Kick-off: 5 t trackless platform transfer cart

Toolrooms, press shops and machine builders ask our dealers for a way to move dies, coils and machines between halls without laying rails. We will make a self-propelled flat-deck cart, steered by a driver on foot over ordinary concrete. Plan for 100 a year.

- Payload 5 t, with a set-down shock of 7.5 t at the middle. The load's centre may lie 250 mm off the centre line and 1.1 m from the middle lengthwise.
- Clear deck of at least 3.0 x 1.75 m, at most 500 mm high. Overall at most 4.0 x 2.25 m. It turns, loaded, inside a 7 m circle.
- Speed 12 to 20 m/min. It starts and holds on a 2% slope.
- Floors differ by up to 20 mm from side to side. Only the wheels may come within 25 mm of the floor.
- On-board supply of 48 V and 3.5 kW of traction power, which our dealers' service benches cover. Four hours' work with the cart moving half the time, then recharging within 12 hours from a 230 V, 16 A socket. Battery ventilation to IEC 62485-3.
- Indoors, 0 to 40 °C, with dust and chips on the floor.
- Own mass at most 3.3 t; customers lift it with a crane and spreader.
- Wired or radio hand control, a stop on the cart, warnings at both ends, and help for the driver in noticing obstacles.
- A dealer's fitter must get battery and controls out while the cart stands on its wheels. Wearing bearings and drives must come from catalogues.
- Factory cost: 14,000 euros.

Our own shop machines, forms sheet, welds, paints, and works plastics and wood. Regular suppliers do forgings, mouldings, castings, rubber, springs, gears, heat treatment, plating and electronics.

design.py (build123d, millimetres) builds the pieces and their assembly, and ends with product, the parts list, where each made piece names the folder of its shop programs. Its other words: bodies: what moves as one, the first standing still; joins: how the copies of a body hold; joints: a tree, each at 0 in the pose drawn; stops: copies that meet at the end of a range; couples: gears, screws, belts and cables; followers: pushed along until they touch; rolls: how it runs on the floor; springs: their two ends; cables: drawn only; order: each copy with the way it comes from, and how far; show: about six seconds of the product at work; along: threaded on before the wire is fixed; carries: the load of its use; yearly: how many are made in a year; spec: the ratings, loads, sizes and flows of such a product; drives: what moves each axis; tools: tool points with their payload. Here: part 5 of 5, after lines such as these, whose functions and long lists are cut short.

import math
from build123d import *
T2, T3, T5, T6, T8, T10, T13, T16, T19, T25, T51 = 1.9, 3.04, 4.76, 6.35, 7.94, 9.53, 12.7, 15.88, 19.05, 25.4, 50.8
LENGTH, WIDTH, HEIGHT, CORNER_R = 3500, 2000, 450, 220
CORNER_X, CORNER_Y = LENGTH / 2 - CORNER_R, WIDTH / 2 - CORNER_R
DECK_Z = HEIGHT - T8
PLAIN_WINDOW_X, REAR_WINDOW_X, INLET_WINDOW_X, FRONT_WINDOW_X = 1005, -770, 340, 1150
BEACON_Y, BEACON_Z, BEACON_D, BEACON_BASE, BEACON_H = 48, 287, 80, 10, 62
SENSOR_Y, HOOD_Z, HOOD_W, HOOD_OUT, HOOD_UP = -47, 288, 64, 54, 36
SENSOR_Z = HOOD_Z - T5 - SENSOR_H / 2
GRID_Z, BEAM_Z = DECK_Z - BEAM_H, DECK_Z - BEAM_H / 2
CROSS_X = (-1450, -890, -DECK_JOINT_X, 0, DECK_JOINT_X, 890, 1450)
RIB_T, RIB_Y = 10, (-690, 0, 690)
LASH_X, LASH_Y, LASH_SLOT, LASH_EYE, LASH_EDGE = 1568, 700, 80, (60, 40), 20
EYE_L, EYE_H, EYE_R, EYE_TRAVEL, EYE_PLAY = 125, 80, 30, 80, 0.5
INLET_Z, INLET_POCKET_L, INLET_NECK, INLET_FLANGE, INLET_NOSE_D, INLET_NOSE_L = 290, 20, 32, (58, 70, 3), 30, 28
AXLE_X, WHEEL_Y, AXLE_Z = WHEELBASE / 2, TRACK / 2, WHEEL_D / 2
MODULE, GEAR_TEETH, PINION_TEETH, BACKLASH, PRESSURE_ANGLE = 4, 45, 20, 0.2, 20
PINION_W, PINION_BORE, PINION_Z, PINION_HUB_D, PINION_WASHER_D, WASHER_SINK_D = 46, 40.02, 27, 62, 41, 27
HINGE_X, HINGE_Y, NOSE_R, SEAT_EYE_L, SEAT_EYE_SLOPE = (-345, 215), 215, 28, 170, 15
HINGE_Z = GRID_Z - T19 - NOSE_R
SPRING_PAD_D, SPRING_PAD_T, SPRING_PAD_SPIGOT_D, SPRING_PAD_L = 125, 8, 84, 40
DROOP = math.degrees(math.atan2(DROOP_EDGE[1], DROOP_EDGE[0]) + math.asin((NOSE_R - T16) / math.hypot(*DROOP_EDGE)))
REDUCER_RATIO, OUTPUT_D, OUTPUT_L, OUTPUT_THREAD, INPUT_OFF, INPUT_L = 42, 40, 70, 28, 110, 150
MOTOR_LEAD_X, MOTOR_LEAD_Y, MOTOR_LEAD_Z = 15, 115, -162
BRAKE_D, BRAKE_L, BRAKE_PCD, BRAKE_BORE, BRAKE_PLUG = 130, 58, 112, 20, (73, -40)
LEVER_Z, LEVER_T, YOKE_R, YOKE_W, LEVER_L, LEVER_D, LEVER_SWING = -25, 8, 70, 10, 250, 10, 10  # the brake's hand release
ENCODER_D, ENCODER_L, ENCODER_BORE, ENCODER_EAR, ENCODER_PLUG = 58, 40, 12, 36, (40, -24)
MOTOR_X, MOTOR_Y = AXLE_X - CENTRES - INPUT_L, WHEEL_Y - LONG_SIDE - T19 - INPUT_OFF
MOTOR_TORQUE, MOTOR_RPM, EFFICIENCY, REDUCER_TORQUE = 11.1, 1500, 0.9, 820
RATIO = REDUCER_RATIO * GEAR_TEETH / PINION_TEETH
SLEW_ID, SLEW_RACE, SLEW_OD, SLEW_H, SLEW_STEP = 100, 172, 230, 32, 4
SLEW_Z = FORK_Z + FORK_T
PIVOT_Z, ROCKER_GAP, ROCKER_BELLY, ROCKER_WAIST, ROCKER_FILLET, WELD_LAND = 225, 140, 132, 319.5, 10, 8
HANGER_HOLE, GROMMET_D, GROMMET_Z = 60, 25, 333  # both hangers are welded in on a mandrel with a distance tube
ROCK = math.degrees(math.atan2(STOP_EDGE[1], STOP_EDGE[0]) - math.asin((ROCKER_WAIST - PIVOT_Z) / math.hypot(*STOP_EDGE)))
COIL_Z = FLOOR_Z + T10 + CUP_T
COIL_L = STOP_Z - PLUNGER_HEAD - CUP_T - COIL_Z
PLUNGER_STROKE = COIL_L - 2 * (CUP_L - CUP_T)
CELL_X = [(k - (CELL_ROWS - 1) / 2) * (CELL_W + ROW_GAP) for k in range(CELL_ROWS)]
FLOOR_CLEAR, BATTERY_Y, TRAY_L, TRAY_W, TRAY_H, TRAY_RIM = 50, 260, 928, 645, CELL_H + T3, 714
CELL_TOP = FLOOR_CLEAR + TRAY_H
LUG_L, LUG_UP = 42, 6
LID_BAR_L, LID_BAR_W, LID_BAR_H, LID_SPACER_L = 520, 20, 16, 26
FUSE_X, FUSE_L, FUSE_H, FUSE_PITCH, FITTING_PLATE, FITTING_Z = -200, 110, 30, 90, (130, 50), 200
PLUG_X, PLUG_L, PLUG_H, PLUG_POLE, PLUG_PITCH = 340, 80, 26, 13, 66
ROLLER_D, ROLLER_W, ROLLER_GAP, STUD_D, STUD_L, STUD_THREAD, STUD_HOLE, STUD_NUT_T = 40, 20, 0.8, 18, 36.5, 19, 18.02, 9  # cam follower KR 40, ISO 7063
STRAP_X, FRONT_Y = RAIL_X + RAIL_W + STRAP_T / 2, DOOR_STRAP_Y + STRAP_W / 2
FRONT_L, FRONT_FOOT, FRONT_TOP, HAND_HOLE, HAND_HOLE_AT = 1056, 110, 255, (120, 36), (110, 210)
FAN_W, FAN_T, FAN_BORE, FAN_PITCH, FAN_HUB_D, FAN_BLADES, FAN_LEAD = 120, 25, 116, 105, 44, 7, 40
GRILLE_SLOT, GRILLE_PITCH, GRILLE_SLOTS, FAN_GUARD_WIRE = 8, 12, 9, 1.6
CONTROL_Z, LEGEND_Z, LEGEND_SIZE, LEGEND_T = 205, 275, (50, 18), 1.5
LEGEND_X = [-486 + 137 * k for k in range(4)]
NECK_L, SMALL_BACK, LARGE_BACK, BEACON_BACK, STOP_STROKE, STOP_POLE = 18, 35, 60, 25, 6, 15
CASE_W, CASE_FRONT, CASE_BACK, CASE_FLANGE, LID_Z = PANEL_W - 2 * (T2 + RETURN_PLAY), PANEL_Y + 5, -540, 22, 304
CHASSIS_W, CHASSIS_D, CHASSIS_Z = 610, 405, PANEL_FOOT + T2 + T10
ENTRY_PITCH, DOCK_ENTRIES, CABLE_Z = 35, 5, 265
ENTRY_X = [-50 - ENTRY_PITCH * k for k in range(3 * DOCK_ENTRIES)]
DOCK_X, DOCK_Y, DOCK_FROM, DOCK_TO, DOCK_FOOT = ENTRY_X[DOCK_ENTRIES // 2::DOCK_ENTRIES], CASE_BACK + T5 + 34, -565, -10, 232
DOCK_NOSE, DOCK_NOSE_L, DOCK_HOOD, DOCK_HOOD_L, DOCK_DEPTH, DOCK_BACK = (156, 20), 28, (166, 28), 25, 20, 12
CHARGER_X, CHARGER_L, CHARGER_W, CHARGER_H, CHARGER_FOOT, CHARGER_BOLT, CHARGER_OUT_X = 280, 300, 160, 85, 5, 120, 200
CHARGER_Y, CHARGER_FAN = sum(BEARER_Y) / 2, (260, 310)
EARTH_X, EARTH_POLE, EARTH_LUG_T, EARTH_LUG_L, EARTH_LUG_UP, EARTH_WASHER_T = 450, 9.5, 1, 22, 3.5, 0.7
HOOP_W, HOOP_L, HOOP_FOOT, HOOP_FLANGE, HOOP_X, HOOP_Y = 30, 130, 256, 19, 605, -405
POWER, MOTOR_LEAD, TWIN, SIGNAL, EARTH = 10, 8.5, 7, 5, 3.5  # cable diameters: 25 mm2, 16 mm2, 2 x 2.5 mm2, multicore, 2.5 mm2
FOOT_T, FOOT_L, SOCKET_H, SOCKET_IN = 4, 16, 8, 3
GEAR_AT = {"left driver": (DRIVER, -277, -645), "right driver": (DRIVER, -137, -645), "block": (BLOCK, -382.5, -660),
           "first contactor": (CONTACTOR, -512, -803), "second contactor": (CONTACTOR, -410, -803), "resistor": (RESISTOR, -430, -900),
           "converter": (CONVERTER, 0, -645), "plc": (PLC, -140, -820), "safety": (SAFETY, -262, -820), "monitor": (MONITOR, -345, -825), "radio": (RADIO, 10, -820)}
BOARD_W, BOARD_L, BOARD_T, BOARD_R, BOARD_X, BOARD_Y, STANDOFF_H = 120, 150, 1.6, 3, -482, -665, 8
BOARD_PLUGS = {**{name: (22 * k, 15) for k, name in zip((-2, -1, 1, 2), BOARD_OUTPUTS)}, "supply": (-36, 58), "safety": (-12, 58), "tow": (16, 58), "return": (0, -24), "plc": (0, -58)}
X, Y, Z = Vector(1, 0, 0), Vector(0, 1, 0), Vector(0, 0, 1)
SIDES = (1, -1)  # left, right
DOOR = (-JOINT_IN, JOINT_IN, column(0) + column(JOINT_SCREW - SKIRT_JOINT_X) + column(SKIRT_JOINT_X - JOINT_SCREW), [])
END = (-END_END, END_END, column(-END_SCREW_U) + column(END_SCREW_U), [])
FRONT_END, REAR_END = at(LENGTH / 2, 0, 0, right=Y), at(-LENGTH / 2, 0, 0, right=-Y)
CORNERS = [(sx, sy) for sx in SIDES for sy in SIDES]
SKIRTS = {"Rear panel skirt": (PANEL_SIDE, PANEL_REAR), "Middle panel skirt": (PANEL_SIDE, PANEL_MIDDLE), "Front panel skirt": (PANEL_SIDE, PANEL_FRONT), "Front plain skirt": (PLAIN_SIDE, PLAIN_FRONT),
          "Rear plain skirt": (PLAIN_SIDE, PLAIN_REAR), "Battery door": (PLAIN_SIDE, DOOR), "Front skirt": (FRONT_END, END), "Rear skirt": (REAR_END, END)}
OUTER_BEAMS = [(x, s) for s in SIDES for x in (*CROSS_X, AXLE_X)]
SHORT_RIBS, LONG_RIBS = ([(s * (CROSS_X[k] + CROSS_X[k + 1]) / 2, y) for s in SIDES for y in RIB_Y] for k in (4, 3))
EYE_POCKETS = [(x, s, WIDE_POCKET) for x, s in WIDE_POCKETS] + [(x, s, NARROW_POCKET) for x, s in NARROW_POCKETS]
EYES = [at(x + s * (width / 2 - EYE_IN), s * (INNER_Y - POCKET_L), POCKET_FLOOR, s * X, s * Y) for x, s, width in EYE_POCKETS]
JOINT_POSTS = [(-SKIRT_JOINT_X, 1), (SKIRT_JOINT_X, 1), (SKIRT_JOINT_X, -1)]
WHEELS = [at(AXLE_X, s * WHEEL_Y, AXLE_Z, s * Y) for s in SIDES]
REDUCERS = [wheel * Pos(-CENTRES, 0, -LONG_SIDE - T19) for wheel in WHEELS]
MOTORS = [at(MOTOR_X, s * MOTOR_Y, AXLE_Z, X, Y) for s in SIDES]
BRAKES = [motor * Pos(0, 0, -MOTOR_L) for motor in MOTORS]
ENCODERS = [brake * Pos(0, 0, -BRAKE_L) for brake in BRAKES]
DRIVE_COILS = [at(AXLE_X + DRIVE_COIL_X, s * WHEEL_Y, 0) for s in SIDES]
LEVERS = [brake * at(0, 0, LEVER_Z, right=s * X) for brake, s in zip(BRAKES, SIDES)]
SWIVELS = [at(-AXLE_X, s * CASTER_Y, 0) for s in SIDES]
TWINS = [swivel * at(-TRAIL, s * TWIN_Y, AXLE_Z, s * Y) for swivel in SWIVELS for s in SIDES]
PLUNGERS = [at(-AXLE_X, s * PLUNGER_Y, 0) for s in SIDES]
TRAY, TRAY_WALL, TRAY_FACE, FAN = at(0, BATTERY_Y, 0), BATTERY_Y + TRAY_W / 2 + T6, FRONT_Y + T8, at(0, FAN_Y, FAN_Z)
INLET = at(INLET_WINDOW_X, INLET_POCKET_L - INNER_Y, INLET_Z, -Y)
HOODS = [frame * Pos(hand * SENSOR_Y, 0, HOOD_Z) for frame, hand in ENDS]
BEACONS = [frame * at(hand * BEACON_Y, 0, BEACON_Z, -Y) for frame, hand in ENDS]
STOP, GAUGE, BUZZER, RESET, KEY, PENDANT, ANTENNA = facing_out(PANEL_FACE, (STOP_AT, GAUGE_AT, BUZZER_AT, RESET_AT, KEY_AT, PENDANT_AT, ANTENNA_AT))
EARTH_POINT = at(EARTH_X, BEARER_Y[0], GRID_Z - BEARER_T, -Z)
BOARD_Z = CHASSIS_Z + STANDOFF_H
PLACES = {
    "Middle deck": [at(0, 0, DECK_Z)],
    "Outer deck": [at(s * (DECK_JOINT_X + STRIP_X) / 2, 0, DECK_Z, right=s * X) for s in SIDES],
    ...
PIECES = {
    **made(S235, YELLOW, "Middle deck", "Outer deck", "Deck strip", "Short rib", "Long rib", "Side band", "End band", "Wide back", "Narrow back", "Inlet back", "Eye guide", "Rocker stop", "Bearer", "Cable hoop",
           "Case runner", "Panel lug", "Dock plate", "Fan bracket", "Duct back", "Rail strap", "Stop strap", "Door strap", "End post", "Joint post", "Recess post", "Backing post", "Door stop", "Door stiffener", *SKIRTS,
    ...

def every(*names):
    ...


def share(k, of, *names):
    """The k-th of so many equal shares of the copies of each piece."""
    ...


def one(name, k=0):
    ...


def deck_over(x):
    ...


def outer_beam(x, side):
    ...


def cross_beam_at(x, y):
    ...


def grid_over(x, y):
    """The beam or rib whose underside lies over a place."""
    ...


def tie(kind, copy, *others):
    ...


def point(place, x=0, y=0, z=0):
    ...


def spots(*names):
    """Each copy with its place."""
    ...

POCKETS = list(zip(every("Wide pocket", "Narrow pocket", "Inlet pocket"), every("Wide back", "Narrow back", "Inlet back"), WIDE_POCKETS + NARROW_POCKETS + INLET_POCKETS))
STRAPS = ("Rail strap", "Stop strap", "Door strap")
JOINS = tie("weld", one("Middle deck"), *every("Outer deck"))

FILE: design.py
for k, s in enumerate(SIDES):
    decks = every("Middle deck", "Outer deck")
    JOINS += tie("weld", one("Deck strip", k), one("Outer deck", k))
    JOINS += tie("weld", one("Long beam", k), *decks, *every("Middle cross beam", "End band", "Pivot hanger"), *share(k, 2, "Outer cross beam", "Rocker stop", "Hinge lug"))
    JOINS += tie("weld", one("Side band", k), *decks, *share(k, 2, "Outer cross beam"))
    JOINS += tie("weld", one("End band", k), one("Deck strip", k))
    JOINS += tie("weld", one("Wheel seat", k), *share(k, 2, "Seat eye")) + tie("weld", one("Spring pad", k), deck_over(AXLE_X))
    JOINS += tie("press", one("Seat eye", 2 * k), *share(k, 2, "Hinge bush")) + tie("press", one("Seat eye", 2 * k + 1), one("Floating bush", k))
    JOINS += tie("weld", one("Bearing plate", k), one("Drive top", k), one("Drive tie", 2 * k)) + tie("press", one("Bearing plate", k), one("Pinion outer ring", k))
    JOINS += tie("press", one("Pinion journal", k), one("Pinion inner ring", k))
    JOINS += tie("weld", one("Bearer", k), *[outer_beam(x, -1) for x in CROSS_X[2:5]])
    JOINS += [[rail, hanger, "weld"] for rail in share(k, 2, "Battery rail") for hanger in share(k, 2, *STRAPS)]
    JOINS += tie("weld", one("Case runner", k), *every("Bearer")) + tie("snap", one("Pivot hanger", k), one("Grommet", k))
    JOINS += tie("weld", one("Drive top", k), *share(k, 2, "Inner cheek", "Outer cheek", "Drive tie"))
    JOINS += [[a, b, "weld"] for a in share(k, 2, "Drive tie") for b in share(k, 2, "Inner cheek", "Outer cheek")]
    JOINS += tie("weld", one("Gear guard", k), *share(k, 2, "Guard side", "Guard back"))
    JOINS += tie("weld", one("Gear shield", k), *share(k, 2, "Drive top", "Drive tie")) + tie("snap", one("Gear shield", k), one("Blanking plug", k))
    JOINS += tie("weld", one("Fork top", k), one("Fork leg", k))
    JOINS += tie("weld", one("Rocker plate", k), *every("Rocker boss", "Rocker floor", "Rocker cover", "Caster pad")) + tie("press", one("Pivot bush", k), one("Rocker boss"))
    JOINS += tie("press", one("Wheel seat", k), *share(k, 2, "Dowel"))
    JOINS += [[pin, part, "press"] for pin in share(k, 2, "Spring pin") for part in (one("Wheel core", k), one("Wheel gear", k))]
    JOINS += tie("press", one("Parallel key", k), one("Reducer output", k))
    JOINS += tie("press", one("Encoder disc", k), one("Motor rotor", k))  # held by the encoder's own clamping ring
    JOINS += tie("weld", one("Caster pad", k), one("Rocker floor"), one("Rocker cover"))
    JOINS += tie("overmould", one("Tread", k), one("Wheel core", k)) + tie("press", one("Wheel core", k), *share(k, 2, "Bearing outer ring", "Shaft seal"))
    JOINS += tie("weld", one("Tray side", k), one("Tray pan"), one("Tray front"), one("Tray runner", k), one("Roller pad", k))
JOINS += [[copy, deck_over(x), "weld"] for copy, x in zip(every("Middle cross beam", "Outer cross beam"), [*CROSS_X, *(x for x, _ in OUTER_BEAMS)])]
for copy, (x, y) in zip(every("Short rib", "Long rib"), SHORT_RIBS + LONG_RIBS):
    JOINS += tie("weld", copy, deck_over(x), *[cross_beam_at(station, y) for station in sorted(CROSS_X, key=lambda station: abs(station - x))[:2]])
for copy, (sx, sy) in zip(every("Lashing rib"), CORNERS):
    JOINS += tie("weld", copy, deck_over(sx * LASH_X), one("Deck strip", sx < 0), one("End band", sx < 0), outer_beam(sx * CROSS_X[-1], sy))
for tube, back, (x, s) in POCKETS:
    JOINS += tie("weld", tube, back, deck_over(x), one("Side band", s < 0))
for guide, magnet, (tube, back, _) in zip(every("Eye guide"), every("Eye magnet"), POCKETS):
    JOINS += tie("weld", guide, tube, back) + tie("glue", magnet, back)
for copy, place in spots("End post", "Backing post", "Recess post"):
    x, y, _ = place.position
    JOINS += tie("weld", copy, one("End band", x < 0), one("Deck strip", x < 0)) if abs(x) > CORNER_X else tie("weld", copy, one("Side band", y < 0), deck_over(x))
for k, (_, s) in enumerate(JOINT_POSTS):
    JOINS += tie("weld", one("Joint post", k), one("Side band", s < 0), one("Backing post", k))
for copy, place in spots("Cable hoop"):
    JOINS += tie("weld", copy, *dict.fromkeys(grid_over(*tuple(point(place, s * (HOOP_L + HOOP_FLANGE) / 2))[:2]) for s in SIDES))
JOINS += [[copy, grid_over(place.position.X, place.position.Y), "weld"] for copy, place in spots(*STRAPS, "Panel lug", "Fan bracket", "Duct back")] + tie("weld", one("Duct back"), one("Fan bracket"))
JOINS += tie("weld", one("Door stop"), outer_beam(0, 1), one("Side band")) + tie("weld", one("Dock plate"), grid_over(DOCK_FROM, DOCK_Y), grid_over(DOCK_TO, DOCK_Y))
for k in range(4):
    JOINS += tie("weld", one("Corner cover", k), one("Corner plate", k), one("Corner rib", k))
    JOINS += tie("overmould", one("Caster tread", k), one("Caster core", k)) + tie("press", one("Caster core", k), *share(k, 4, "Caster outer ring"))
JOINS += tie("weld", one("Case body"), one("Case back")) + tie("weld", one("Tray pan"), *every("Tray partition", "Fitting plate"))
for nuts, sheet in ((every("Case clinch nut"), "Case body"), (every("Tray clinch nut"), "Tray pan"), (share(0, 2, "Hood clinch nut"), "Front skirt"), (share(1, 2, "Hood clinch nut"), "Rear skirt")):
    JOINS += tie("press", one(sheet), *nuts)  # the sheet flows into each nut's groove
JOINS += tie("glue", one("Control panel"), *every("Legend plate")) + tie("glue", one("Battery lid"), *every("Lid bar", "Lid spacer"))


# ---------------------------------------------------------------- motion

HANDS = ("left", "right")
TWIN_NAMES = ("left outer caster", "left inner caster", "right inner caster", "right outer caster")
ROLLER_NAMES = [f"{hand} {kind} roller" for kind in ("tail", "door") for hand in HANDS]


def hinge(name, on, where, axis, **more):
    return {"name": name, "type": "hinge", "on": on, "moves": name, "at": list(where), "axis": list(axis), **more}


def slide(name, on, where, axis, low, high, **more):
    return {**hinge(name, on, where, axis, range=[low, high], **more), "type": "slide"}


def stop(joint, value, *between):
    return {"joint": joint, "at": value, "between": list(between)}


BODIES = {"frame": [one("Middle deck")], "stop knob": every("Stop knob"), "key": every("Key"), "fan": every("Fan impeller"),
          "rocker": every("Rocker plate", "Rocker floor", "Rocker cover", "Rocker boss", "Pivot bush", "Grease nipple", "Caster pad", "Pad screw", "Slewing outer ring", "Rocker spring") + share(0, 2, "Spring cup")}
JOINTS = [hinge("rocker", "frame", (-AXLE_X, 0, PIVOT_Z), X, range=[-ROCK, ROCK], holds_by="load"),  # the cart's weight keeps both casters on an uneven floor
          slide("stop knob", "frame", point(STOP), Y, 0, STOP_STROKE, holds_by=[one("Stop switch"), one("Stop knob")]),
          hinge("key", "frame", point(KEY), Y, range=[0, 90], holds_by=[one("Key switch"), one("Key")]), hinge("fan", "frame", point(FAN, z=FAN_T / 2), Z)]
STOPS, COUPLES, DRIVES, FOLLOWERS, SPRINGS = [], [], [], [], []

PEAK = round(REDUCER_TORQUE * GEAR_TEETH / PINION_TEETH, -2)  # the controllers limit the current to what the reducers bear
for k, (hand, s) in enumerate(zip(HANDS, SIDES)):
    plunger, arm = f"{hand} plunger", f"{hand} arm"
    BODIES[arm] = share(k, 2, "Wheel seat", "Seat eye", "Hinge bush", "Floating bush", "Dowel", "Drive top", "Drive tie", "Inner cheek", "Outer cheek", "Bearing plate", "Pinion outer ring", "Drive washer", "Drive bolt",
                        "Gear guard", "Guard side", "Guard back", "Gear shield", "Blanking plug", "Guard screw", "Reducer case", "Reducer screw", "Motor stator", "Motor screw", "Brake magnet", "Brake screw",
                        "Encoder case", "Encoder screw", "Long axle", "Bearing inner ring", "Bearing spacer", "Short sleeve", "Long sleeve", "Axle O-ring") + share(k, 3, "Keeper plate", "Keeper bolt") + [one("Shim ring", k)]
    BODIES[f"{hand} wheel"] = share(k, 2, "Wheel core", "Tread", "Bearing outer ring", "Shaft seal", "Wheel gear", "Gear screw", "Spring pin")
    BODIES[f"{hand} pinion"] = share(k, 2, "Pinion", "Parallel key", "Pinion journal", "Pinion inner ring", "Pinion washer", "Pinion bolt", "Reducer output")
    BODIES[f"{hand} rotor"] = share(k, 2, "Motor rotor", "Reducer input", "Brake disc", "Encoder disc")
    BODIES[f"{hand} brake release"] = [one("Brake lever", k)]
    BODIES[f"{hand} swivel"] = share(k, 2, "Fork top", "Fork leg", "Fork screw", "Slewing inner ring", "Short axle", "Support washer", "Axle washer", "Axle bolt", "Caster inner ring", "Caster spacer")
    BODIES[plunger] = [one("Plunger bolt", k), one("Plunger nut", k), one("Spring cup", 2 + k)]
    JOINTS += [hinge(arm, "frame", (AXLE_X + sum(HINGE_X) / 2, s * HINGE_Y, HINGE_Z), -s * X, range=[0, DROOP], holds_by="load"),  # the floor holds it up against the beams
               hinge(f"{hand} wheel", arm, point(WHEELS[k]), Y), hinge(f"{hand} pinion", arm, point(REDUCERS[k], z=PINION_Z), Y), hinge(f"{hand} rotor", arm, point(MOTORS[k]), X),
               hinge(f"{hand} brake release", arm, point(LEVERS[k]), s * Z, range=[0, LEVER_SWING], holds_by="hand"),
               hinge(f"{hand} swivel", "rocker", point(SWIVELS[k], z=SLEW_Z + SLEW_H / 2), Z), slide(plunger, "rocker", point(PLUNGERS[k], z=COIL_Z), Z, -PLUNGER_STROKE, 0)]
    STOPS += [stop("rocker", s * ROCK, one("Rocker plate"), one("Rocker stop", k)), stop(plunger, 0, one("Plunger nut", k), one("Rocker floor")), stop(plunger, -PLUNGER_STROKE, one("Spring cup", 2 + k), one("Spring cup", k))]
    STOPS += [stop(arm, 0, one("Wheel seat", k), outer_beam(AXLE_X, s)), stop(arm, DROOP, one("Drive top", k), one("Droop washer", k))]
    SPRINGS += [{"copy": one("Drive spring", k), "from": ["frame", list(point(DRIVE_COILS[k], z=DECK_Z - SPRING_PAD_T))], "to": [arm, list(point(DRIVE_COILS[k], z=GRID_Z - T19))]}]
    FOLLOWERS += [{"joint": plunger, "between": [one("Plunger bolt", k), one("Rocker stop", k)], "toward": 1}]
    SPRINGS += [{"copy": one("Rocker spring", k), "from": ["rocker", list(point(PLUNGERS[k], z=COIL_Z))], "to": [plunger, list(point(PLUNGERS[k], z=COIL_Z + COIL_L))]}]
    COUPLES += [{"follows": f"{hand} pinion", "drive": f"{hand} wheel", "ratio": -GEAR_TEETH / PINION_TEETH, "between": [one("Pinion", k), one("Wheel gear", k)]},
                {"follows": f"{hand} rotor", "drive": f"{hand} pinion", "ratio": s * REDUCER_RATIO, "between": [one("Reducer input", k), one("Reducer output", k)], "unit": True}]
    DRIVES += [{"joint": f"{hand} wheel", "by": [one("Motor stator", k), one("Motor rotor", k)], "rated": round(MOTOR_TORQUE * RATIO * EFFICIENCY, -1), "peak": PEAK, "speed": round(6 * MOTOR_RPM / RATIO), "brake": True}]
for k, (twin, roller, (_, back, (_, s))) in enumerate(zip(TWIN_NAMES, ROLLER_NAMES, POCKETS)):
    eye = f"lifting eye {k + 1}"
    BODIES |= {twin: share(k, 4, "Caster core", "Caster tread", "Caster outer ring"), roller: [one("Roller ring", k)], eye: [one("Lifting eye", k)]}
    JOINTS += [hinge(twin, f"{HANDS[k // 2]} swivel", point(TWINS[k]), Y), hinge(roller, "frame", point(PLACES["Roller ring"][k], z=ROLLER_W / 2), X),
               slide(eye, "frame", point(EYES[k], EYE_L / 2, EYE_H / 2), s * Y, 0, EYE_TRAVEL, holds_by=[one("Eye magnet", k), one("Lifting eye", k)])]
    STOPS += [stop(eye, 0, one("Lifting eye", k), back), stop(eye, EYE_TRAVEL, one("Lifting eye", k), one("Eye screw", k))]


# ---------------------------------------------------------------- order of assembly

def put(copies, way=None, travel=60):
    step = {"put": [copies] if isinstance(copies, str) else list(copies)}
    return step if way is None else {**step, "from": list(way), "travel": travel}


def group(name, *steps):
    return {"group": name, "steps": list(steps)}


def out_of(name, k):
    """The way from which a fastener comes: along its own z."""
    return point(PLACES[name][k], z=1) - point(PLACES[name][k])


def fasten(copies, travel=60):
    name, _, number = copies[0].rpartition("-")
    return put(copies, out_of(name, int(number) - 1), travel)


def hub_steps(k, out, core, tread, outer, inner, spacer):
    """Tread, bearings and spacer of one wheel."""
    rings = lambda end: [one(outer, 2 * k + end), one(inner, 2 * k + end)]
    return [put(one(core, k)), {"put": [one(tread, k)], "in_place": "poured"}, put(rings(0), out), put(one(spacer, k), -out, 180), put(rings(1), -out)]


def wheel_steps(k):
    """A driven wheel, with its seals, sleeves and gear."""
    out = SIDES[k] * Y
    return hub_steps(k, out, "Wheel core", "Tread", "Bearing outer ring", "Bearing inner ring", "Bearing spacer") + [
        put(one("Shaft seal", 2 * k), out), put(one("Shaft seal", 2 * k + 1), -out), put(one("Short sleeve", k), out), put(one("Axle O-ring", 2 * k), out, 20),
        put(share(k, 2, "Spring pin"), -out), put(one("Wheel gear", k), -out), fasten(share(k, 2, "Gear screw"), 100), put(one("Long sleeve", k), -out, 120), put(one("Axle O-ring", 2 * k + 1), -out, 20)]


def twin_steps(k):
    """One wheel of a caster goes on to its end of the axle."""
    name, out = TWIN_NAMES[k], SIDES[k % 2] * Y
    return [group(name, *hub_steps(k, out, "Caster core", "Caster tread", "Caster outer ring", "Caster inner ring", "Caster spacer")),
            put(one("Support washer", k), out, 110), put(f"@{name}", out, 110), put(one("Axle washer", k), out), fasten([one("Axle bolt", k)])]


def pin_steps(k, out, shims):
    return [put(shims, -Z, 200), put(every("Long axle", "Pivot pin")[k], out, 360), put(one("Keeper plate", k), -Z, 80), fasten(share(k, 3, "Keeper bolt"))]


def roller_steps(k):
    return [put([one("Roller stud", k), one("Roller ring", k)], out_of("Roller stud", k)), fasten([one("Roller nut", k)], 30)]


# The frame is welded upside down on its deck.
ORDER = [put(one("Middle deck"))]
for name in ("Outer deck", "Deck strip"):
    ORDER += [put(one(name, k), s * X) for k, s in enumerate(SIDES)]
ORDER += [put(one("Long beam"), -Z, 120), put(every("Middle cross beam", "Pivot hanger"), -Y, 160), put(one("Long beam", 1), -Y, 120)]
ORDER += [put(every("Outer cross beam"), -Z, 120), put(every("Short rib", "Long rib", "Lashing rib"), -Z, 120), put(every("Side band", "End band"), -Z, 130)]
ORDER += [put([tube for tube, _, _ in POCKETS], -Z, 220), put(share(0, 2, "Eye guide"), -Y, 130), put(share(1, 2, "Eye guide"), Y, 130), put([back for _, back, _ in POCKETS], -Z, 220)]
ORDER += [put(every("Hinge lug", "Spring pad", "Rocker stop", "Bearer", "Cable hoop", "Panel lug", "Dock plate", "Fan bracket", *STRAPS, "End post", "Door stop", "Joint post", "Recess post"), -Z, 380)]
ORDER += [put(every("Backing post", "Case runner", "Duct back") + every("Battery rail")[1::2], -Z, 380), put(every("Battery rail")[::2], -Z, 100)]

# It is painted, and then fitted out.
ORDER += [put(every("Grommet"), X, 40), *roller_steps(2), *roller_steps(3)]
for k, (_, s, _) in enumerate(EYE_POCKETS):
    ORDER += [fasten([one("Eye magnet", k)], 20), put(one("Lifting eye", k), s * Y, 160), fasten([one("Eye screw", k)])]
ORDER += [{"put": every("Dock socket"), "path": [[0, DOCK_HOOD_L + 5, 0], [0, 0, -60], [100, 0, 0], [0, 0, -240]]}, fasten(share(1, 2, "Dock screw")), put(every("Fan housing", "Fan impeller"), -Z, 260), put(one("Fan guard"), -Z, 260), fasten(every("Fan screw"), 260)]
for k, (hand, s) in enumerate(zip(HANDS, SIDES)):
    ORDER += [
        group(f"{hand} drive wheel", *wheel_steps(k)),
        group(f"{hand} reducer", put(share(k, 2, "Reducer case", "Reducer output", "Reducer input")), fasten(share(k, 2, "Parallel key"), 120), put(one("Pinion", k), s * Y, 90),
              *[put(one(name, k), s * Y) for name in ("Pinion journal", "Pinion inner ring", "Pinion washer")], fasten(share(k, 2, "Pinion bolt"), 70)),
        group(f"{hand} seat", put(one("Wheel seat", k)), put(share(k, 2, "Seat eye"), -Z), put(one("Hinge bush", 2 * k), s * X, 30), put(one("Hinge bush", 2 * k + 1), -s * X, 30),
              put(one("Floating bush", k), X, 40), put(share(k, 2, "Dowel"), -Z)),
        group(f"{hand} guard", put(one("Gear guard", k)), put(one("Guard side", k), s * Y), put(one("Guard back", k), -s * Y)),
        group(f"{hand} drive", put(one("Drive top", k)), put(share(k, 2, "Drive tie"), -Z, 80), put(one("Bearing plate", k), -Z, 210), put(one("Gear shield", k), s * Y, 240),
              put(one("Inner cheek", k), -s * Y), put(one("Outer cheek", k), s * Y), put(one("Pinion outer ring", k), -s * Y, 120), put(f"@{hand} reducer", -s * Y, 140), fasten(share(k, 2, "Reducer screw"), 340),
              {"put": [one("Blanking plug", k)], "path": [list(s * 20 * Y), [0, 0, -160]]},
              put(share(k, 2, "Motor stator", "Motor rotor"), -X, 100), fasten(share(k, 2, "Motor screw"), 320), put(share(k, 2, "Brake magnet", "Brake disc", "Brake lever"), -X, 100), fasten(share(k, 2, "Brake screw"), 100),
              put(share(k, 2, "Encoder case", "Encoder disc"), -X), fasten(share(k, 2, "Encoder screw")),
              {"put": [f"@{hand} drive wheel"], "path": [[12, 0, 0], [0, 0, -320]]}, *pin_steps(k, s * Y, one("Shim ring", k)),
              put(f"@{hand} guard", -Z, 320), fasten(share(2 * k, 4, "Guard screw"), 30), fasten(share(2 * k + 1, 4, "Guard screw")),
              put(f"@{hand} seat", Z, 120), put(share(k, 2, "Drive washer"), -Z, 320), fasten(share(k, 2, "Drive bolt"), 340)),
        # The drive is lowered on to its spring and pinned; the droop bolt then draws the spring together.
        put(one("Drive spring", k), -Z, 400), put(f"@{hand} drive", -Z, 400),
        *[step for j in (2 * k, 2 * k + 1) for step in (fasten([one("Hinge screw", j)], 110), fasten([one("Hinge washer", j)], 40), fasten([one("Hinge nut", j)], 40))],
        put(one("Droop tube", k), -Z, 420), put(one("Droop washer", k), -Z, 300), fasten([one("Droop bolt", k)], 440),
        group(f"{hand} caster", put(one("Fork top", k)), put(one("Fork leg", k), -Z), put(share(k, 2, "Slewing inner ring", "Slewing outer ring"), Z), fasten(share(k, 2, "Fork screw")),
              put(one("Short axle", k), Y, 200), *twin_steps(2 * k), *twin_steps(2 * k + 1))]
ORDER += [
    group("rocker", put(one("Rocker boss")), put(one("Rocker plate", 0), X), put(every("Rocker floor", "Rocker cover"), -X, 200), put(one("Rocker plate", 1), -X), put(every("Caster pad"), Z, 80),
          put(one("Pivot bush", 0), X, 80), put(one("Pivot bush", 1), -X, 80), fasten(every("Grease nipple")),
          put(share(0, 2, "Spring cup"), Z, 280), put(every("Rocker spring"), Z, 280), put(share(1, 2, "Spring cup"), Z, 200), fasten(every("Plunger bolt"), 320), fasten(every("Plunger nut")),
          put("@left caster", -Z, 260), put("@right caster", -Z, 260), fasten(every("Pad screw"), 90)),
    put("@rocker", -Z, 400), *pin_steps(2, X, share(1, 2, "Shim ring")),
    group("switchgear", put(one("Mounting plate")), put(every("Motor controller", "Distribution block", "Main contactor", "Precharge resistor", "Converter", "Programmable controller", "Safety relay", "Battery monitor", "Radio receiver"), Z, 90),
          fasten(every("Switchgear screw"), 100), fasten(every("Standoff"), 100), put(one("Output board"), Z, 90), fasten(every("Board screw"), 90)),
    group("panel", put(one("Control panel")), put(every("Legend plate", "Battery gauge", "Buzzer lamp", "Reset button", "Pendant socket", "Antenna"), -Y), put(every("Stop switch", "Stop knob"), -Y, 80), put(every("Key switch", "Key"), -Y),
          fasten(every("Small ring nut")[:-2] + every("Large ring nut"), 80)),
    group("control box", put(one("Case body")), put(one("Case back"), Y), fasten(share(0, 2, "Case clinch nut"), 20), fasten(share(2, 4, "Case clinch nut"), 20), fasten(share(3, 4, "Case clinch nut"), 20),
          put("@switchgear", -Y, 440), fasten(every("Plate screw")), put(one("Panel strip"), -Z), fasten(every("Strip screw")), put(every("Case plug"), Y), fasten(share(0, 2, "Dock screw")),
          put("@panel", -Y, 100), fasten(share(2, 4, "Case screw")), fasten(share(3, 4, "Case screw")), put(one("Case lid"), Z), fasten(share(0, 2, "Case screw"))),
    put("@control box", -Y, 520), fasten(every("Lock screw")), put(one("Mains inlet"), -Y, 100), fasten(every("Inlet ring nut"), 36), put(one("Charger"), -Z, 300), fasten(every("Bearer screw"), 300),
    *[put(one(name), -Z, 300) for name in ("Earth lug", "Earth washer", "Earth screw")],
    group("battery lid", put(one("Battery lid")), put(every("Lid bar", "Lid spacer"), -Z)),
    group("battery", put(one("Tray pan")), put(one("Tray side", 0), X), put(one("Tray side", 1), -X), put(every("Tray partition", "Roller pad"), Z, 260), put(every("Tray runner"), Z, 140),
          put(every("Tray front", "Fitting plate"), Y), fasten(every("Tray clinch nut"), 260), *roller_steps(0), *roller_steps(1), put(one("Main fuse"), Y),
          put(every("Battery socket", "Battery plug"), Y), fasten(every("Fitting screw")),  # the plug hangs on the cart's leads and is pushed in last
          put(every("Cell"), Z, 280), put(every("Cell clamp"), Z), put(share(0, 3, "Clamp washer"), Z), fasten(every("Clamp screw")), put(every("Short link", "Long link", "Cable lug"), Z), put(every("Pole washer"), Z),
          fasten(every("Pole bolt")), put("@battery lid", Z), put(every("Clamp washer")[2:], Z), fasten(every("Lid screw"))),
    # The tray hangs from a crane until its runners lie on the door rollers.
    put("@battery", Y, 1520), fasten([one("Tray stop screw", 0)]), fasten([one("Tray stop screw", 1)]), put(every("Tray washer"), Y), fasten(every("Tray bolt"))]
for k in range(4):
    ORDER += [group(f"corner {k + 1}", put(one("Corner cover", k)), put(one("Corner plate", k), Z), put(one("Corner rib", k), -Z)), put(f"@corner {k + 1}", -Z, 400)]
ORDER += [fasten(every("Deck screw"))]
SKIRT_SCREWS = iter(every("Skirt screw"))
for name, (frame, sizes) in SKIRTS.items():
    screws, out, skirt_copy = [next(SKIRT_SCREWS) for _ in sizes[2]], point(frame, y=-1) - point(frame), one(name)
    if sizes is DOOR:
        ORDER += [group("door", put(skirt_copy), put(one("Door stiffener"), -out), fasten(screws[:2]))]
        skirt_copy, screws = "@door", screws[2:]
    elif sizes is END:
        k = int(frame is REAR_END)
        ORDER += [group(f"sensor {k + 1}", put(one("Sensor hood", k)), put(one("Obstacle sensor", k), -Z), fasten(share(k, 2, "Sensor screw"))),
                  group(name.lower(), put(skirt_copy), fasten(share(k, 2, "Hood clinch nut")), put(f"@sensor {k + 1}", out), fasten(share(k, 2, "Hood screw")), put(share(k, 2, "Beacon base", "Beacon lens"), out), fasten([every("Small ring nut")[k - 2]]))]
        skirt_copy = f"@{name.lower()}"
    ORDER += [put(skirt_copy, out), fasten(screws)]


# ---------------------------------------------------------------- cables

# 48 V: 24 cells, 250 Ah -> main fuse 125 A -> battery connector -> distribution block, on 25 mm2; 85 A at full load.
#   Block -> stop switch -> first main contactor -> second main contactor -> plus of both motor controllers; block -> their minus; all 25 mm2 for peaks of 120 A.
#   The precharge resistor bridges the second contactor, which closes one second after the first.
#   Each controller -> its motor, two leads of 16 mm2; each encoder -> its controller; CAN from the programmable controller.
#   Fused taps of the block -> converter (2.5 mm2), battery monitor with its gauge, and charger (35 A on 6 mm2).
#   The charger's interlock core runs on through the monitor's cables to the programmable controller, which bars travel.
#   The charger's own 24 V output -> fan (0.2 A), while it charges and for an hour after; it stops charging when the fan's tacho pulses fail.
#   Through its duct the fan gives about 110 m3/h, 40 of them under the lid, against the 3.3 that IEC 62485-3 asks.
# 24 V, 10 A: converter, enabled by the key switch -> output board (2.8 A, on 2 x 1 mm2, which its VH plug takes) and programmable controller, which feeds safety relay, radio receiver and buzzer lamp.
#   Output board -> both brake coils (1.25 A each, clamped at 20 V so that the brakes close fast), both beacons.
#   Stop switch, pendant stop, the receiver's two stop contacts (open on the handset's stop or loss of signal) and both obstacle sensors -> safety relay,
#   which feeds and tests the sensors and mutes the trailing one. It has four contacts, each with a cable of its own: one for each contactor's coil (0.4 A),
#   one in the plus and one in the minus of the brakes. A stop opens all four. It reads back both brake lines and the contactors' mirror contacts,
#   and the reset button arms it again only if all have opened.
#   A dead cart is towed with a tow box, which has a 24 V battery and a hold-to-run button, in the pendant socket -> output board -> both brake coils;
#   without pendant or cap in that socket the stop circuit is open, so the drives stay off.
# 230 V, 10 A: mains inlet -> fused charger, three cores with earth; a wire of its own earths the frame at a bare spot of the outer bearer.
# Every lead that leaves the control box passes one of the three blind-mate connectors, and the loom lies in open hoops.

def cable(d, *corners, finish="black rubber", to="frame"):
    """A cable on the frame, straight from corner to corner and bent to a little over three diameters; its last bend and its end lie on the body to."""
    p = [Vector(corner) for corner in corners]
    ways = [(b - a).normalized() for a, b in zip(p, p[1:])]
    points = [(p[0], ways[0])]
    for corner, before, after in zip(p[1:], ways, ways[1:]):
        lead = 3.2 * d * math.tan(math.radians(before.get_angle(after)) / 2)
        if lead > 0.1:
            points += [(corner - before * lead, before), (corner + after * lead, after)]
    points += [(p[-1], ways[-1])]
    return {"d": d, "finish": finish, "through": [[to if k >= len(points) - 3 else "frame", list(where), list(way)] for k, (where, way) in enumerate(points)]}


def socket(unit, name):
    if unit == "board":
        return Vector(BOARD_X + BOARD_PLUGS[name][0], BOARD_Y + BOARD_PLUGS[name][1], BOARD_Z + BOARD_T)
    kind, x, y = GEAR_AT[unit]
    return Vector(x + kind["sockets"][name][0], y + kind["sockets"][name][1], CHASSIS_Z + kind["size"][2] + SOCKET_H - SOCKET_IN)


def down_to(unit, name, z):
    """The last corner, at the height z, and the socket under it."""
    end = socket(unit, name)
    return [Vector(end.X, end.Y, z), end]


def jumper(d, start, end, z, finish="black rubber", by=()):
    return cable(d, *reversed(down_to(*start, z)), *[(x, y, z) for x, y in by], *down_to(*end, z), finish=finish)


def from_panel(device, x=0, back=SMALL_BACK, clear=30, y=0):
    start = point(device, x, y, SOCKET_IN - back)
    return [start, start + Y * clear]


def to_plug(k, unit, name, z=CABLE_Z, by=()):
    """From a socket in the control box, at the height z, to the k-th entry of the case's plugs."""
    corner, end = down_to(unit, name, z)
    corners = [(x, y, z) for x, y in by] or [(ENTRY_X[k], end.Y, z)] * (z != CABLE_Z)
    lead = [(ENTRY_X[k], CASE_BACK - 30, CABLE_Z)] * (abs(end.X - ENTRY_X[k]) > 0.1)
    return [end, corner, *corners, *lead, (ENTRY_X[k], CASE_BACK + T5 - DOCK_BACK + SOCKET_IN, CABLE_Z)]


def from_dock(k):
    return (ENTRY_X[k], DOCK_Y + DOCK_BACK - SOCKET_IN, CABLE_Z)


PLUS, ORANGE, GREY_CABLE = "red rubber", "#e07818 rubber", "#8b8f94 rubber"
BUNDLE = (POWER, SIGNAL, SIGNAL, MOTOR_LEAD, MOTOR_LEAD, SIGNAL, SIGNAL, MOTOR_LEAD, MOTOR_LEAD, POWER, POWER)  # side by side in the hoops
LANE_Y = [HOOP_Y - 58 + sum(BUNDLE[:k]) + d / 2 + 1.5 * k for k, d in enumerate(BUNDLE)]
LANE_X = [HOOP_X - 45 + LANE_Y[-1] - y for y in LANE_Y]


def along(k, x=None):
    """Out of the k-th entry of the dock and along its lane, to x or across to the left side."""
    return [from_dock(k), (ENTRY_X[k], LANE_Y[k], CABLE_Z), (LANE_X[k] if x is None else x, LANE_Y[k], CABLE_Z)]


def plug_on(frame, plug, z):
    end = point(frame, 0, *plug)
    return [(end.X, end.Y, z), end]


def motor_lead(k, side):
    """Into the terminal box, over a bow that gives when the drive droops."""
    end = point(MOTORS[k], side * MOTOR_LEAD_X, MOTOR_LEAD_Y, MOTOR_LEAD_Z)
    return [end - X * 155, end - X * 110 + Z * 40, end - X * 35, end]


def to_front(k, side, end):
    """Over the other leads, then along the middle of the cart to a device at the driven end."""
    y, x, lane, layer = 4 * side, HOOP_X + 115 - 4 * side, HOOP_Y + 25 + 4 * side, CABLE_Z + 15
    return [from_dock(k), (ENTRY_X[k], DOCK_Y + 20, CABLE_Z), (ENTRY_X[k], DOCK_Y + 45, layer), (ENTRY_X[k], lane, layer), (x, lane, layer), (x, y, CABLE_Z), (CORNER_X, y, CABLE_Z), end - X * 50, end]


def to_rear(k, side, end):
    """Along the middle of the cart and through both hangers, over the rocker, to a device at the casters' end."""
    y, x, lane = 4 * side, 4 * side - HOOP_X, DOCK_Y + 50 + 4 * side
    return [from_dock(k), (ENTRY_X[k], lane, CABLE_Z), (x, lane, CABLE_Z), (x, y, CABLE_Z), (CROSS_X[1] - 70, y, CABLE_Z), (160 - AXLE_X, y, GROMMET_Z), (-AXLE_X - 145, y, GROMMET_Z), (-CORNER_X, y, end.Z), end + X * 50, end]


def to_battery(k, end):
    """Along the tray, and round its front to the plug."""
    return [*along(k), (LANE_X[k], RIB_Y[2] + 60, CABLE_Z), (LANE_X[k], RIB_Y[2] + 180, end.Z), (LANE_X[k], end.Y, end.Z), end]


def over_front(back, end):
    """Over the tray's front and down to the socket."""
    x, z = end.X - back, FRONT_TOP + 25
    return [(x, FRONT_Y - 90, z), (x, end.Y, z), (x, end.Y, end.Z), end]


LUGS = [point(lug, 0, LUG_L, LUG_UP) for lug in PLACES["Cable lug"]]
FUSE_ENDS = [point(PLACES["Main fuse"][0], s * (FUSE_L / 2 - 18 - SOCKET_IN), 0, FUSE_H) for s in (-1, 1)]
SOCKET_ENDS, PLUG_ENDS = ([point(PLACES[name][0], SOCKET_IN - PLUG_L / 2, s * k * PLUG_POLE, PLUG_H / 2) for s in SIDES] for name, k in (("Battery socket", 1), ("Battery plug", -1)))
BEACON_ENDS = [point(beacon, z=SOCKET_IN - BEACON_BACK) for beacon in BEACONS]
SENSOR_ENDS = [point(hood, 0, 10, SENSOR_Z - HOOD_Z) for hood in HOODS]
CHARGER_IN, CHARGER_OUT = (Vector(x, CHARGER_Y + s * (CHARGER_W / 2 + SOCKET_H - SOCKET_IN), z) for s, x, z in ((-1, INLET_WINDOW_X, INLET_Z), (1, CHARGER_OUT_X, CABLE_Z)))
EARTH_ENDS = (point(INLET, EARTH_POLE, 0, SOCKET_IN - SMALL_BACK), point(EARTH_POINT, 0, EARTH_LUG_L, EARTH_LUG_UP))
FAN_ENDS = (Vector(CHARGER_FAN[0], CHARGER_OUT.Y, CHARGER_FAN[1]), point(FAN, FAN_W / 2 - SOCKET_IN, -FAN_LEAD, FAN_T / 2))
CABLES = [
    # Battery, fuse and connector
    cable(POWER, LUGS[0], LUGS[0] + Y * 75, FUSE_ENDS[0] - X * 90, FUSE_ENDS[0], finish=PLUS),
    cable(POWER, FUSE_ENDS[1], FUSE_ENDS[1] + X * 80, *over_front(85, SOCKET_ENDS[0]), finish=PLUS),
    cable(POWER, LUGS[1], LUGS[1] + Y * 95, *over_front(45, SOCKET_ENDS[1])),
    cable(POWER, *to_battery(10, PLUG_ENDS[0]), finish=PLUS),
    cable(POWER, *to_battery(9, PLUG_ENDS[1])),
    cable(POWER, *to_plug(10, "block", "plus"), finish=PLUS),
    cable(POWER, *to_plug(9, "block", "minus")),
    # Stop switch, contactors and motor controllers
    cable(POWER, *from_panel(STOP, STOP_POLE, LARGE_BACK, 25), (LEGEND_X[0] + 80, BOARD_Y - 150, 230), *down_to("block", "feed", 230), finish=PLUS),
    cable(POWER, from_panel(STOP, -STOP_POLE, LARGE_BACK)[0], *down_to("first contactor", "feed", CONTROL_Z), finish=PLUS),
    jumper(POWER, ("first contactor", "right"), ("second contactor", "feed"), 202, PLUS),
    jumper(POWER, ("second contactor", "left"), ("left driver", "plus"), 280, PLUS),
    jumper(POWER, ("second contactor", "right"), ("right driver", "plus"), 295, PLUS),
    *[jumper(SIGNAL, (f"{which} contactor", "tap"), ("resistor", which), 184, PLUS, by) for which, by in (("first", [(-525, -850)]), ("second", []))],
    jumper(POWER, ("block", "left"), ("right driver", "minus"), 235),
    jumper(POWER, ("block", "right"), ("left driver", "minus"), 215),
    # Motors, brakes and encoders
    cable(SIGNAL, *along(1, HOOP_X - 35), *plug_on(ENCODERS[1], ENCODER_PLUG, 215), finish=GREY_CABLE, to="right arm"),
    cable(SIGNAL, *along(2, HOOP_X - 20), (HOOP_X + 15, LANE_Y[2], 245), *plug_on(BRAKES[1], BRAKE_PLUG, 245), to="right arm"),
    cable(MOTOR_LEAD, *along(3, HOOP_X - 20), *motor_lead(1, -1), finish=ORANGE, to="right arm"),
    cable(MOTOR_LEAD, *along(4, HOOP_X + 15), *motor_lead(1, 1), finish=ORANGE, to="right arm"),
    cable(SIGNAL, *along(5), (LANE_X[5], MOTOR_Y - 115, CABLE_Z), *plug_on(ENCODERS[0], ENCODER_PLUG, 215), finish=GREY_CABLE, to="left arm"),
    cable(SIGNAL, *along(6), (LANE_X[6], MOTOR_Y - 85, CABLE_Z), *plug_on(BRAKES[0], BRAKE_PLUG, 245), to="left arm"),
    cable(MOTOR_LEAD, *along(7), (LANE_X[7], MOTOR_Y - MOTOR_LEAD_X, CABLE_Z), *motor_lead(0, -1), finish=ORANGE, to="left arm"),
    cable(MOTOR_LEAD, *along(8), (LANE_X[8], MOTOR_Y + MOTOR_LEAD_X, CABLE_Z), *motor_lead(0, 1), finish=ORANGE, to="left arm"),
    *[cable(MOTOR_LEAD, *to_plug(k, unit, name), finish=ORANGE) for k, unit, name in ((3, "right driver", "a1"), (4, "right driver", "a2"), (7, "left driver", "a1"), (8, "left driver", "a2"))],
    *[cable(SIGNAL, *to_plug(k, unit, "encoder"), finish=GREY_CABLE) for k, unit in ((1, "right driver"), (5, "left driver"))],
    cable(SIGNAL, *to_plug(2, "board", "right brake", 285)),
    cable(SIGNAL, *to_plug(6, "board", "left brake", 296)),
    # Charger and fan
    cable(POWER, point(INLET, z=SOCKET_IN - SMALL_BACK), CHARGER_IN),
    cable(EARTH, EARTH_ENDS[0], EARTH_ENDS[0] + Y * 30, EARTH_ENDS[1] - Y * 40, EARTH_ENDS[1], finish="#7fb52a rubber"),
    cable(POWER, *along(0, CHARGER_OUT_X), CHARGER_OUT),
    cable(POWER, *to_plug(0, "block", "charger", by=[(ENTRY_X[0], socket("block", "charger").Y - 50)])),
    cable(SIGNAL, FAN_ENDS[0], FAN_ENDS[0] + Y * 255, *[(FAN_ENDS[0].X, FAN_ENDS[1].Y - back, FAN_ENDS[1].Z) for back in (65, 0)], FAN_ENDS[1]),
    # Beacons and obstacle sensors
    cable(SIGNAL, *to_front(11, -1, SENSOR_ENDS[0]), finish=GREY_CABLE),
    cable(SIGNAL, *to_rear(12, 1, SENSOR_ENDS[1]), finish=GREY_CABLE),
    cable(SIGNAL, *to_front(13, 1, BEACON_ENDS[0])),
    cable(SIGNAL, *to_rear(14, -1, BEACON_ENDS[1])),
    cable(SIGNAL, *to_plug(11, "safety", "front", 235, [(-300, -760), (-425, -700), (-425, -620)]), finish=GREY_CABLE),
    cable(SIGNAL, *to_plug(12, "safety", "rear", 242, [(-280, -770), (-450, -690), (-450, -620)]), finish=GREY_CABLE),
    cable(SIGNAL, *to_plug(13, "board", "front beacon")),
    cable(SIGNAL, *to_plug(14, "board", "rear beacon")),
    # Control wiring
    jumper(TWIN, ("block", "converter"), ("converter", "supply"), 215),
    jumper(SIGNAL, ("converter", "board"), ("board", "supply"), 250, by=[(-90, -636), (-450, -636)]),
    jumper(SIGNAL, ("converter", "plc"), ("plc", "supply"), 205, GREY_CABLE),
    jumper(SIGNAL, ("plc", "board"), ("board", "plc"), 220, GREY_CABLE),
    jumper(SIGNAL, ("safety", "board"), ("board", "safety"), 205, GREY_CABLE, by=[(-340, -765), (-455, -745), (-493, -690)]),
    jumper(SIGNAL, ("safety", "brakes"), ("board", "return"), 212, GREY_CABLE, by=[(-335, -755), (-440, -735)]),
    *[jumper(SIGNAL, ("safety", f"{which}_{what}"), (f"{which} contactor", what), z, GREY_CABLE, by) for which, what, z, by in (
        ("first", "coil", 266, [(-340, -765), (-480, -765)]), ("first", "mirror", 258, [(-320, -765), (-480, -775)]),
        ("second", "coil", 250, [(-340, -770), (-400, -770)]), ("second", "mirror", 257, [(-300, -850), (-390, -850)]))],
    jumper(SIGNAL, ("plc", "left"), ("left driver", "logic"), 205, GREY_CABLE),
    jumper(SIGNAL, ("plc", "right"), ("right driver", "logic"), 205, GREY_CABLE),
    jumper(SIGNAL, ("plc", "safety"), ("safety", "plc"), 210, GREY_CABLE),
    jumper(SIGNAL, ("plc", "radio"), ("radio", "plc"), 205, GREY_CABLE),
    jumper(SIGNAL, ("radio", "stop"), ("safety", "radio"), 240, GREY_CABLE),
    jumper(SIGNAL, ("plc", "monitor"), ("monitor", "plc"), 225, GREY_CABLE, by=[(-240, -820), (-305, -820)]),
    jumper(SIGNAL, ("block", "monitor"), ("monitor", "supply"), 185, GREY_CABLE),
    cable(SIGNAL, *from_panel(ANTENNA, back=BEACON_BACK), *down_to("radio", "antenna", CONTROL_Z)),
    cable(SIGNAL, *from_panel(STOP, 0, LARGE_BACK, 18), point(STOP, 0, 40, -LARGE_BACK - 30), *down_to("safety", "stop", 245), finish=GREY_CABLE),
    cable(SIGNAL, *from_panel(GAUGE), *down_to("monitor", "gauge", 190), finish=GREY_CABLE),
    cable(SIGNAL, *from_panel(BUZZER), *down_to("plc", "buzzer", 205), finish=GREY_CABLE),
    cable(SIGNAL, *from_panel(RESET), *down_to("safety", "reset", 230), finish=GREY_CABLE),
    cable(SIGNAL, *from_panel(KEY), *down_to("converter", "key", 230), finish=GREY_CABLE),
    cable(SIGNAL, *from_panel(PENDANT, -3), from_panel(PENDANT, -3)[1] + Z * 85, *down_to("safety", "pendant", 215), finish=GREY_CABLE),
    cable(SIGNAL, *from_panel(PENDANT, 3), from_panel(PENDANT, 3)[1] + Z * 72, *down_to("plc", "pendant", 202), finish=GREY_CABLE),
    cable(SIGNAL, *from_panel(PENDANT, y=-4.5, clear=45), (-380, -870, 190), (-460, -850, 190), *down_to("board", "tow", 190)),
]

PAYLOAD_KG, IMPACT_KG = 5000, 7500

product = {
    "name": "Trackless platform transfer cart, 5 t",
    "yearly": 100,
    "pieces": PIECES,
    "bodies": BODIES,
    "joins": JOINS,
    "joints": JOINTS,
    "stops": STOPS,
    "followers": FOLLOWERS,
    "springs": SPRINGS,
    "couples": COUPLES,
    "drives": DRIVES,
    "rolls": {"along": list(X), "wheels": [[f"{hand} wheel", one("Tread", k)] for k, hand in enumerate(HANDS)] + [[twin, one("Caster tread", k)] for k, twin in enumerate(TWIN_NAMES)]},
    "tools": [{"on": one("Middle deck"), "at": [0, 0, HEIGHT], "payload_kg": PAYLOAD_KG}],
    "carries": [{"on": every("Middle deck", "Outer deck"), "newtons": round(PAYLOAD_KG * 9.81)}],
    "cables": CABLES,
    "order": ORDER,
    "show": [{"move": {"key": 90}, "seconds": 0.4}, {"light": True, "seconds": 0.3}, {"move": {"roll": 600}, "seconds": 2.4, "steady": True},
             {"move": {"roll": 350, "left swivel": 180, "right swivel": -180}, "seconds": 1.2, "steady": True},
             {"move": {"roll": 0}, "seconds": 1.4, "steady": True}, {"move": {"stop knob": STOP_STROKE}, "seconds": 0.3}],
    "spec": {"size": [LENGTH + 2 * BEACON_H, None, HEIGHT], "volts": 48, "watts": 3500, "run_hours": 4,
             "flows": [{"of": "air", "in": list(point(FAN, 0, -FAN_BORE / 3, FAN_T + T3 + 10)), "out": list(point(TRAY, CELL_X[2], TRAY_RIM / 2 - 10, CELL_TOP + LID_BAR_H)), "bore": GRILLE_SLOT}],
             "loads": [{"on": one("Middle deck"), "newtons": round(IMPACT_KG * 9.81), "way": list(-Z)}], "grams": 2970000},
}
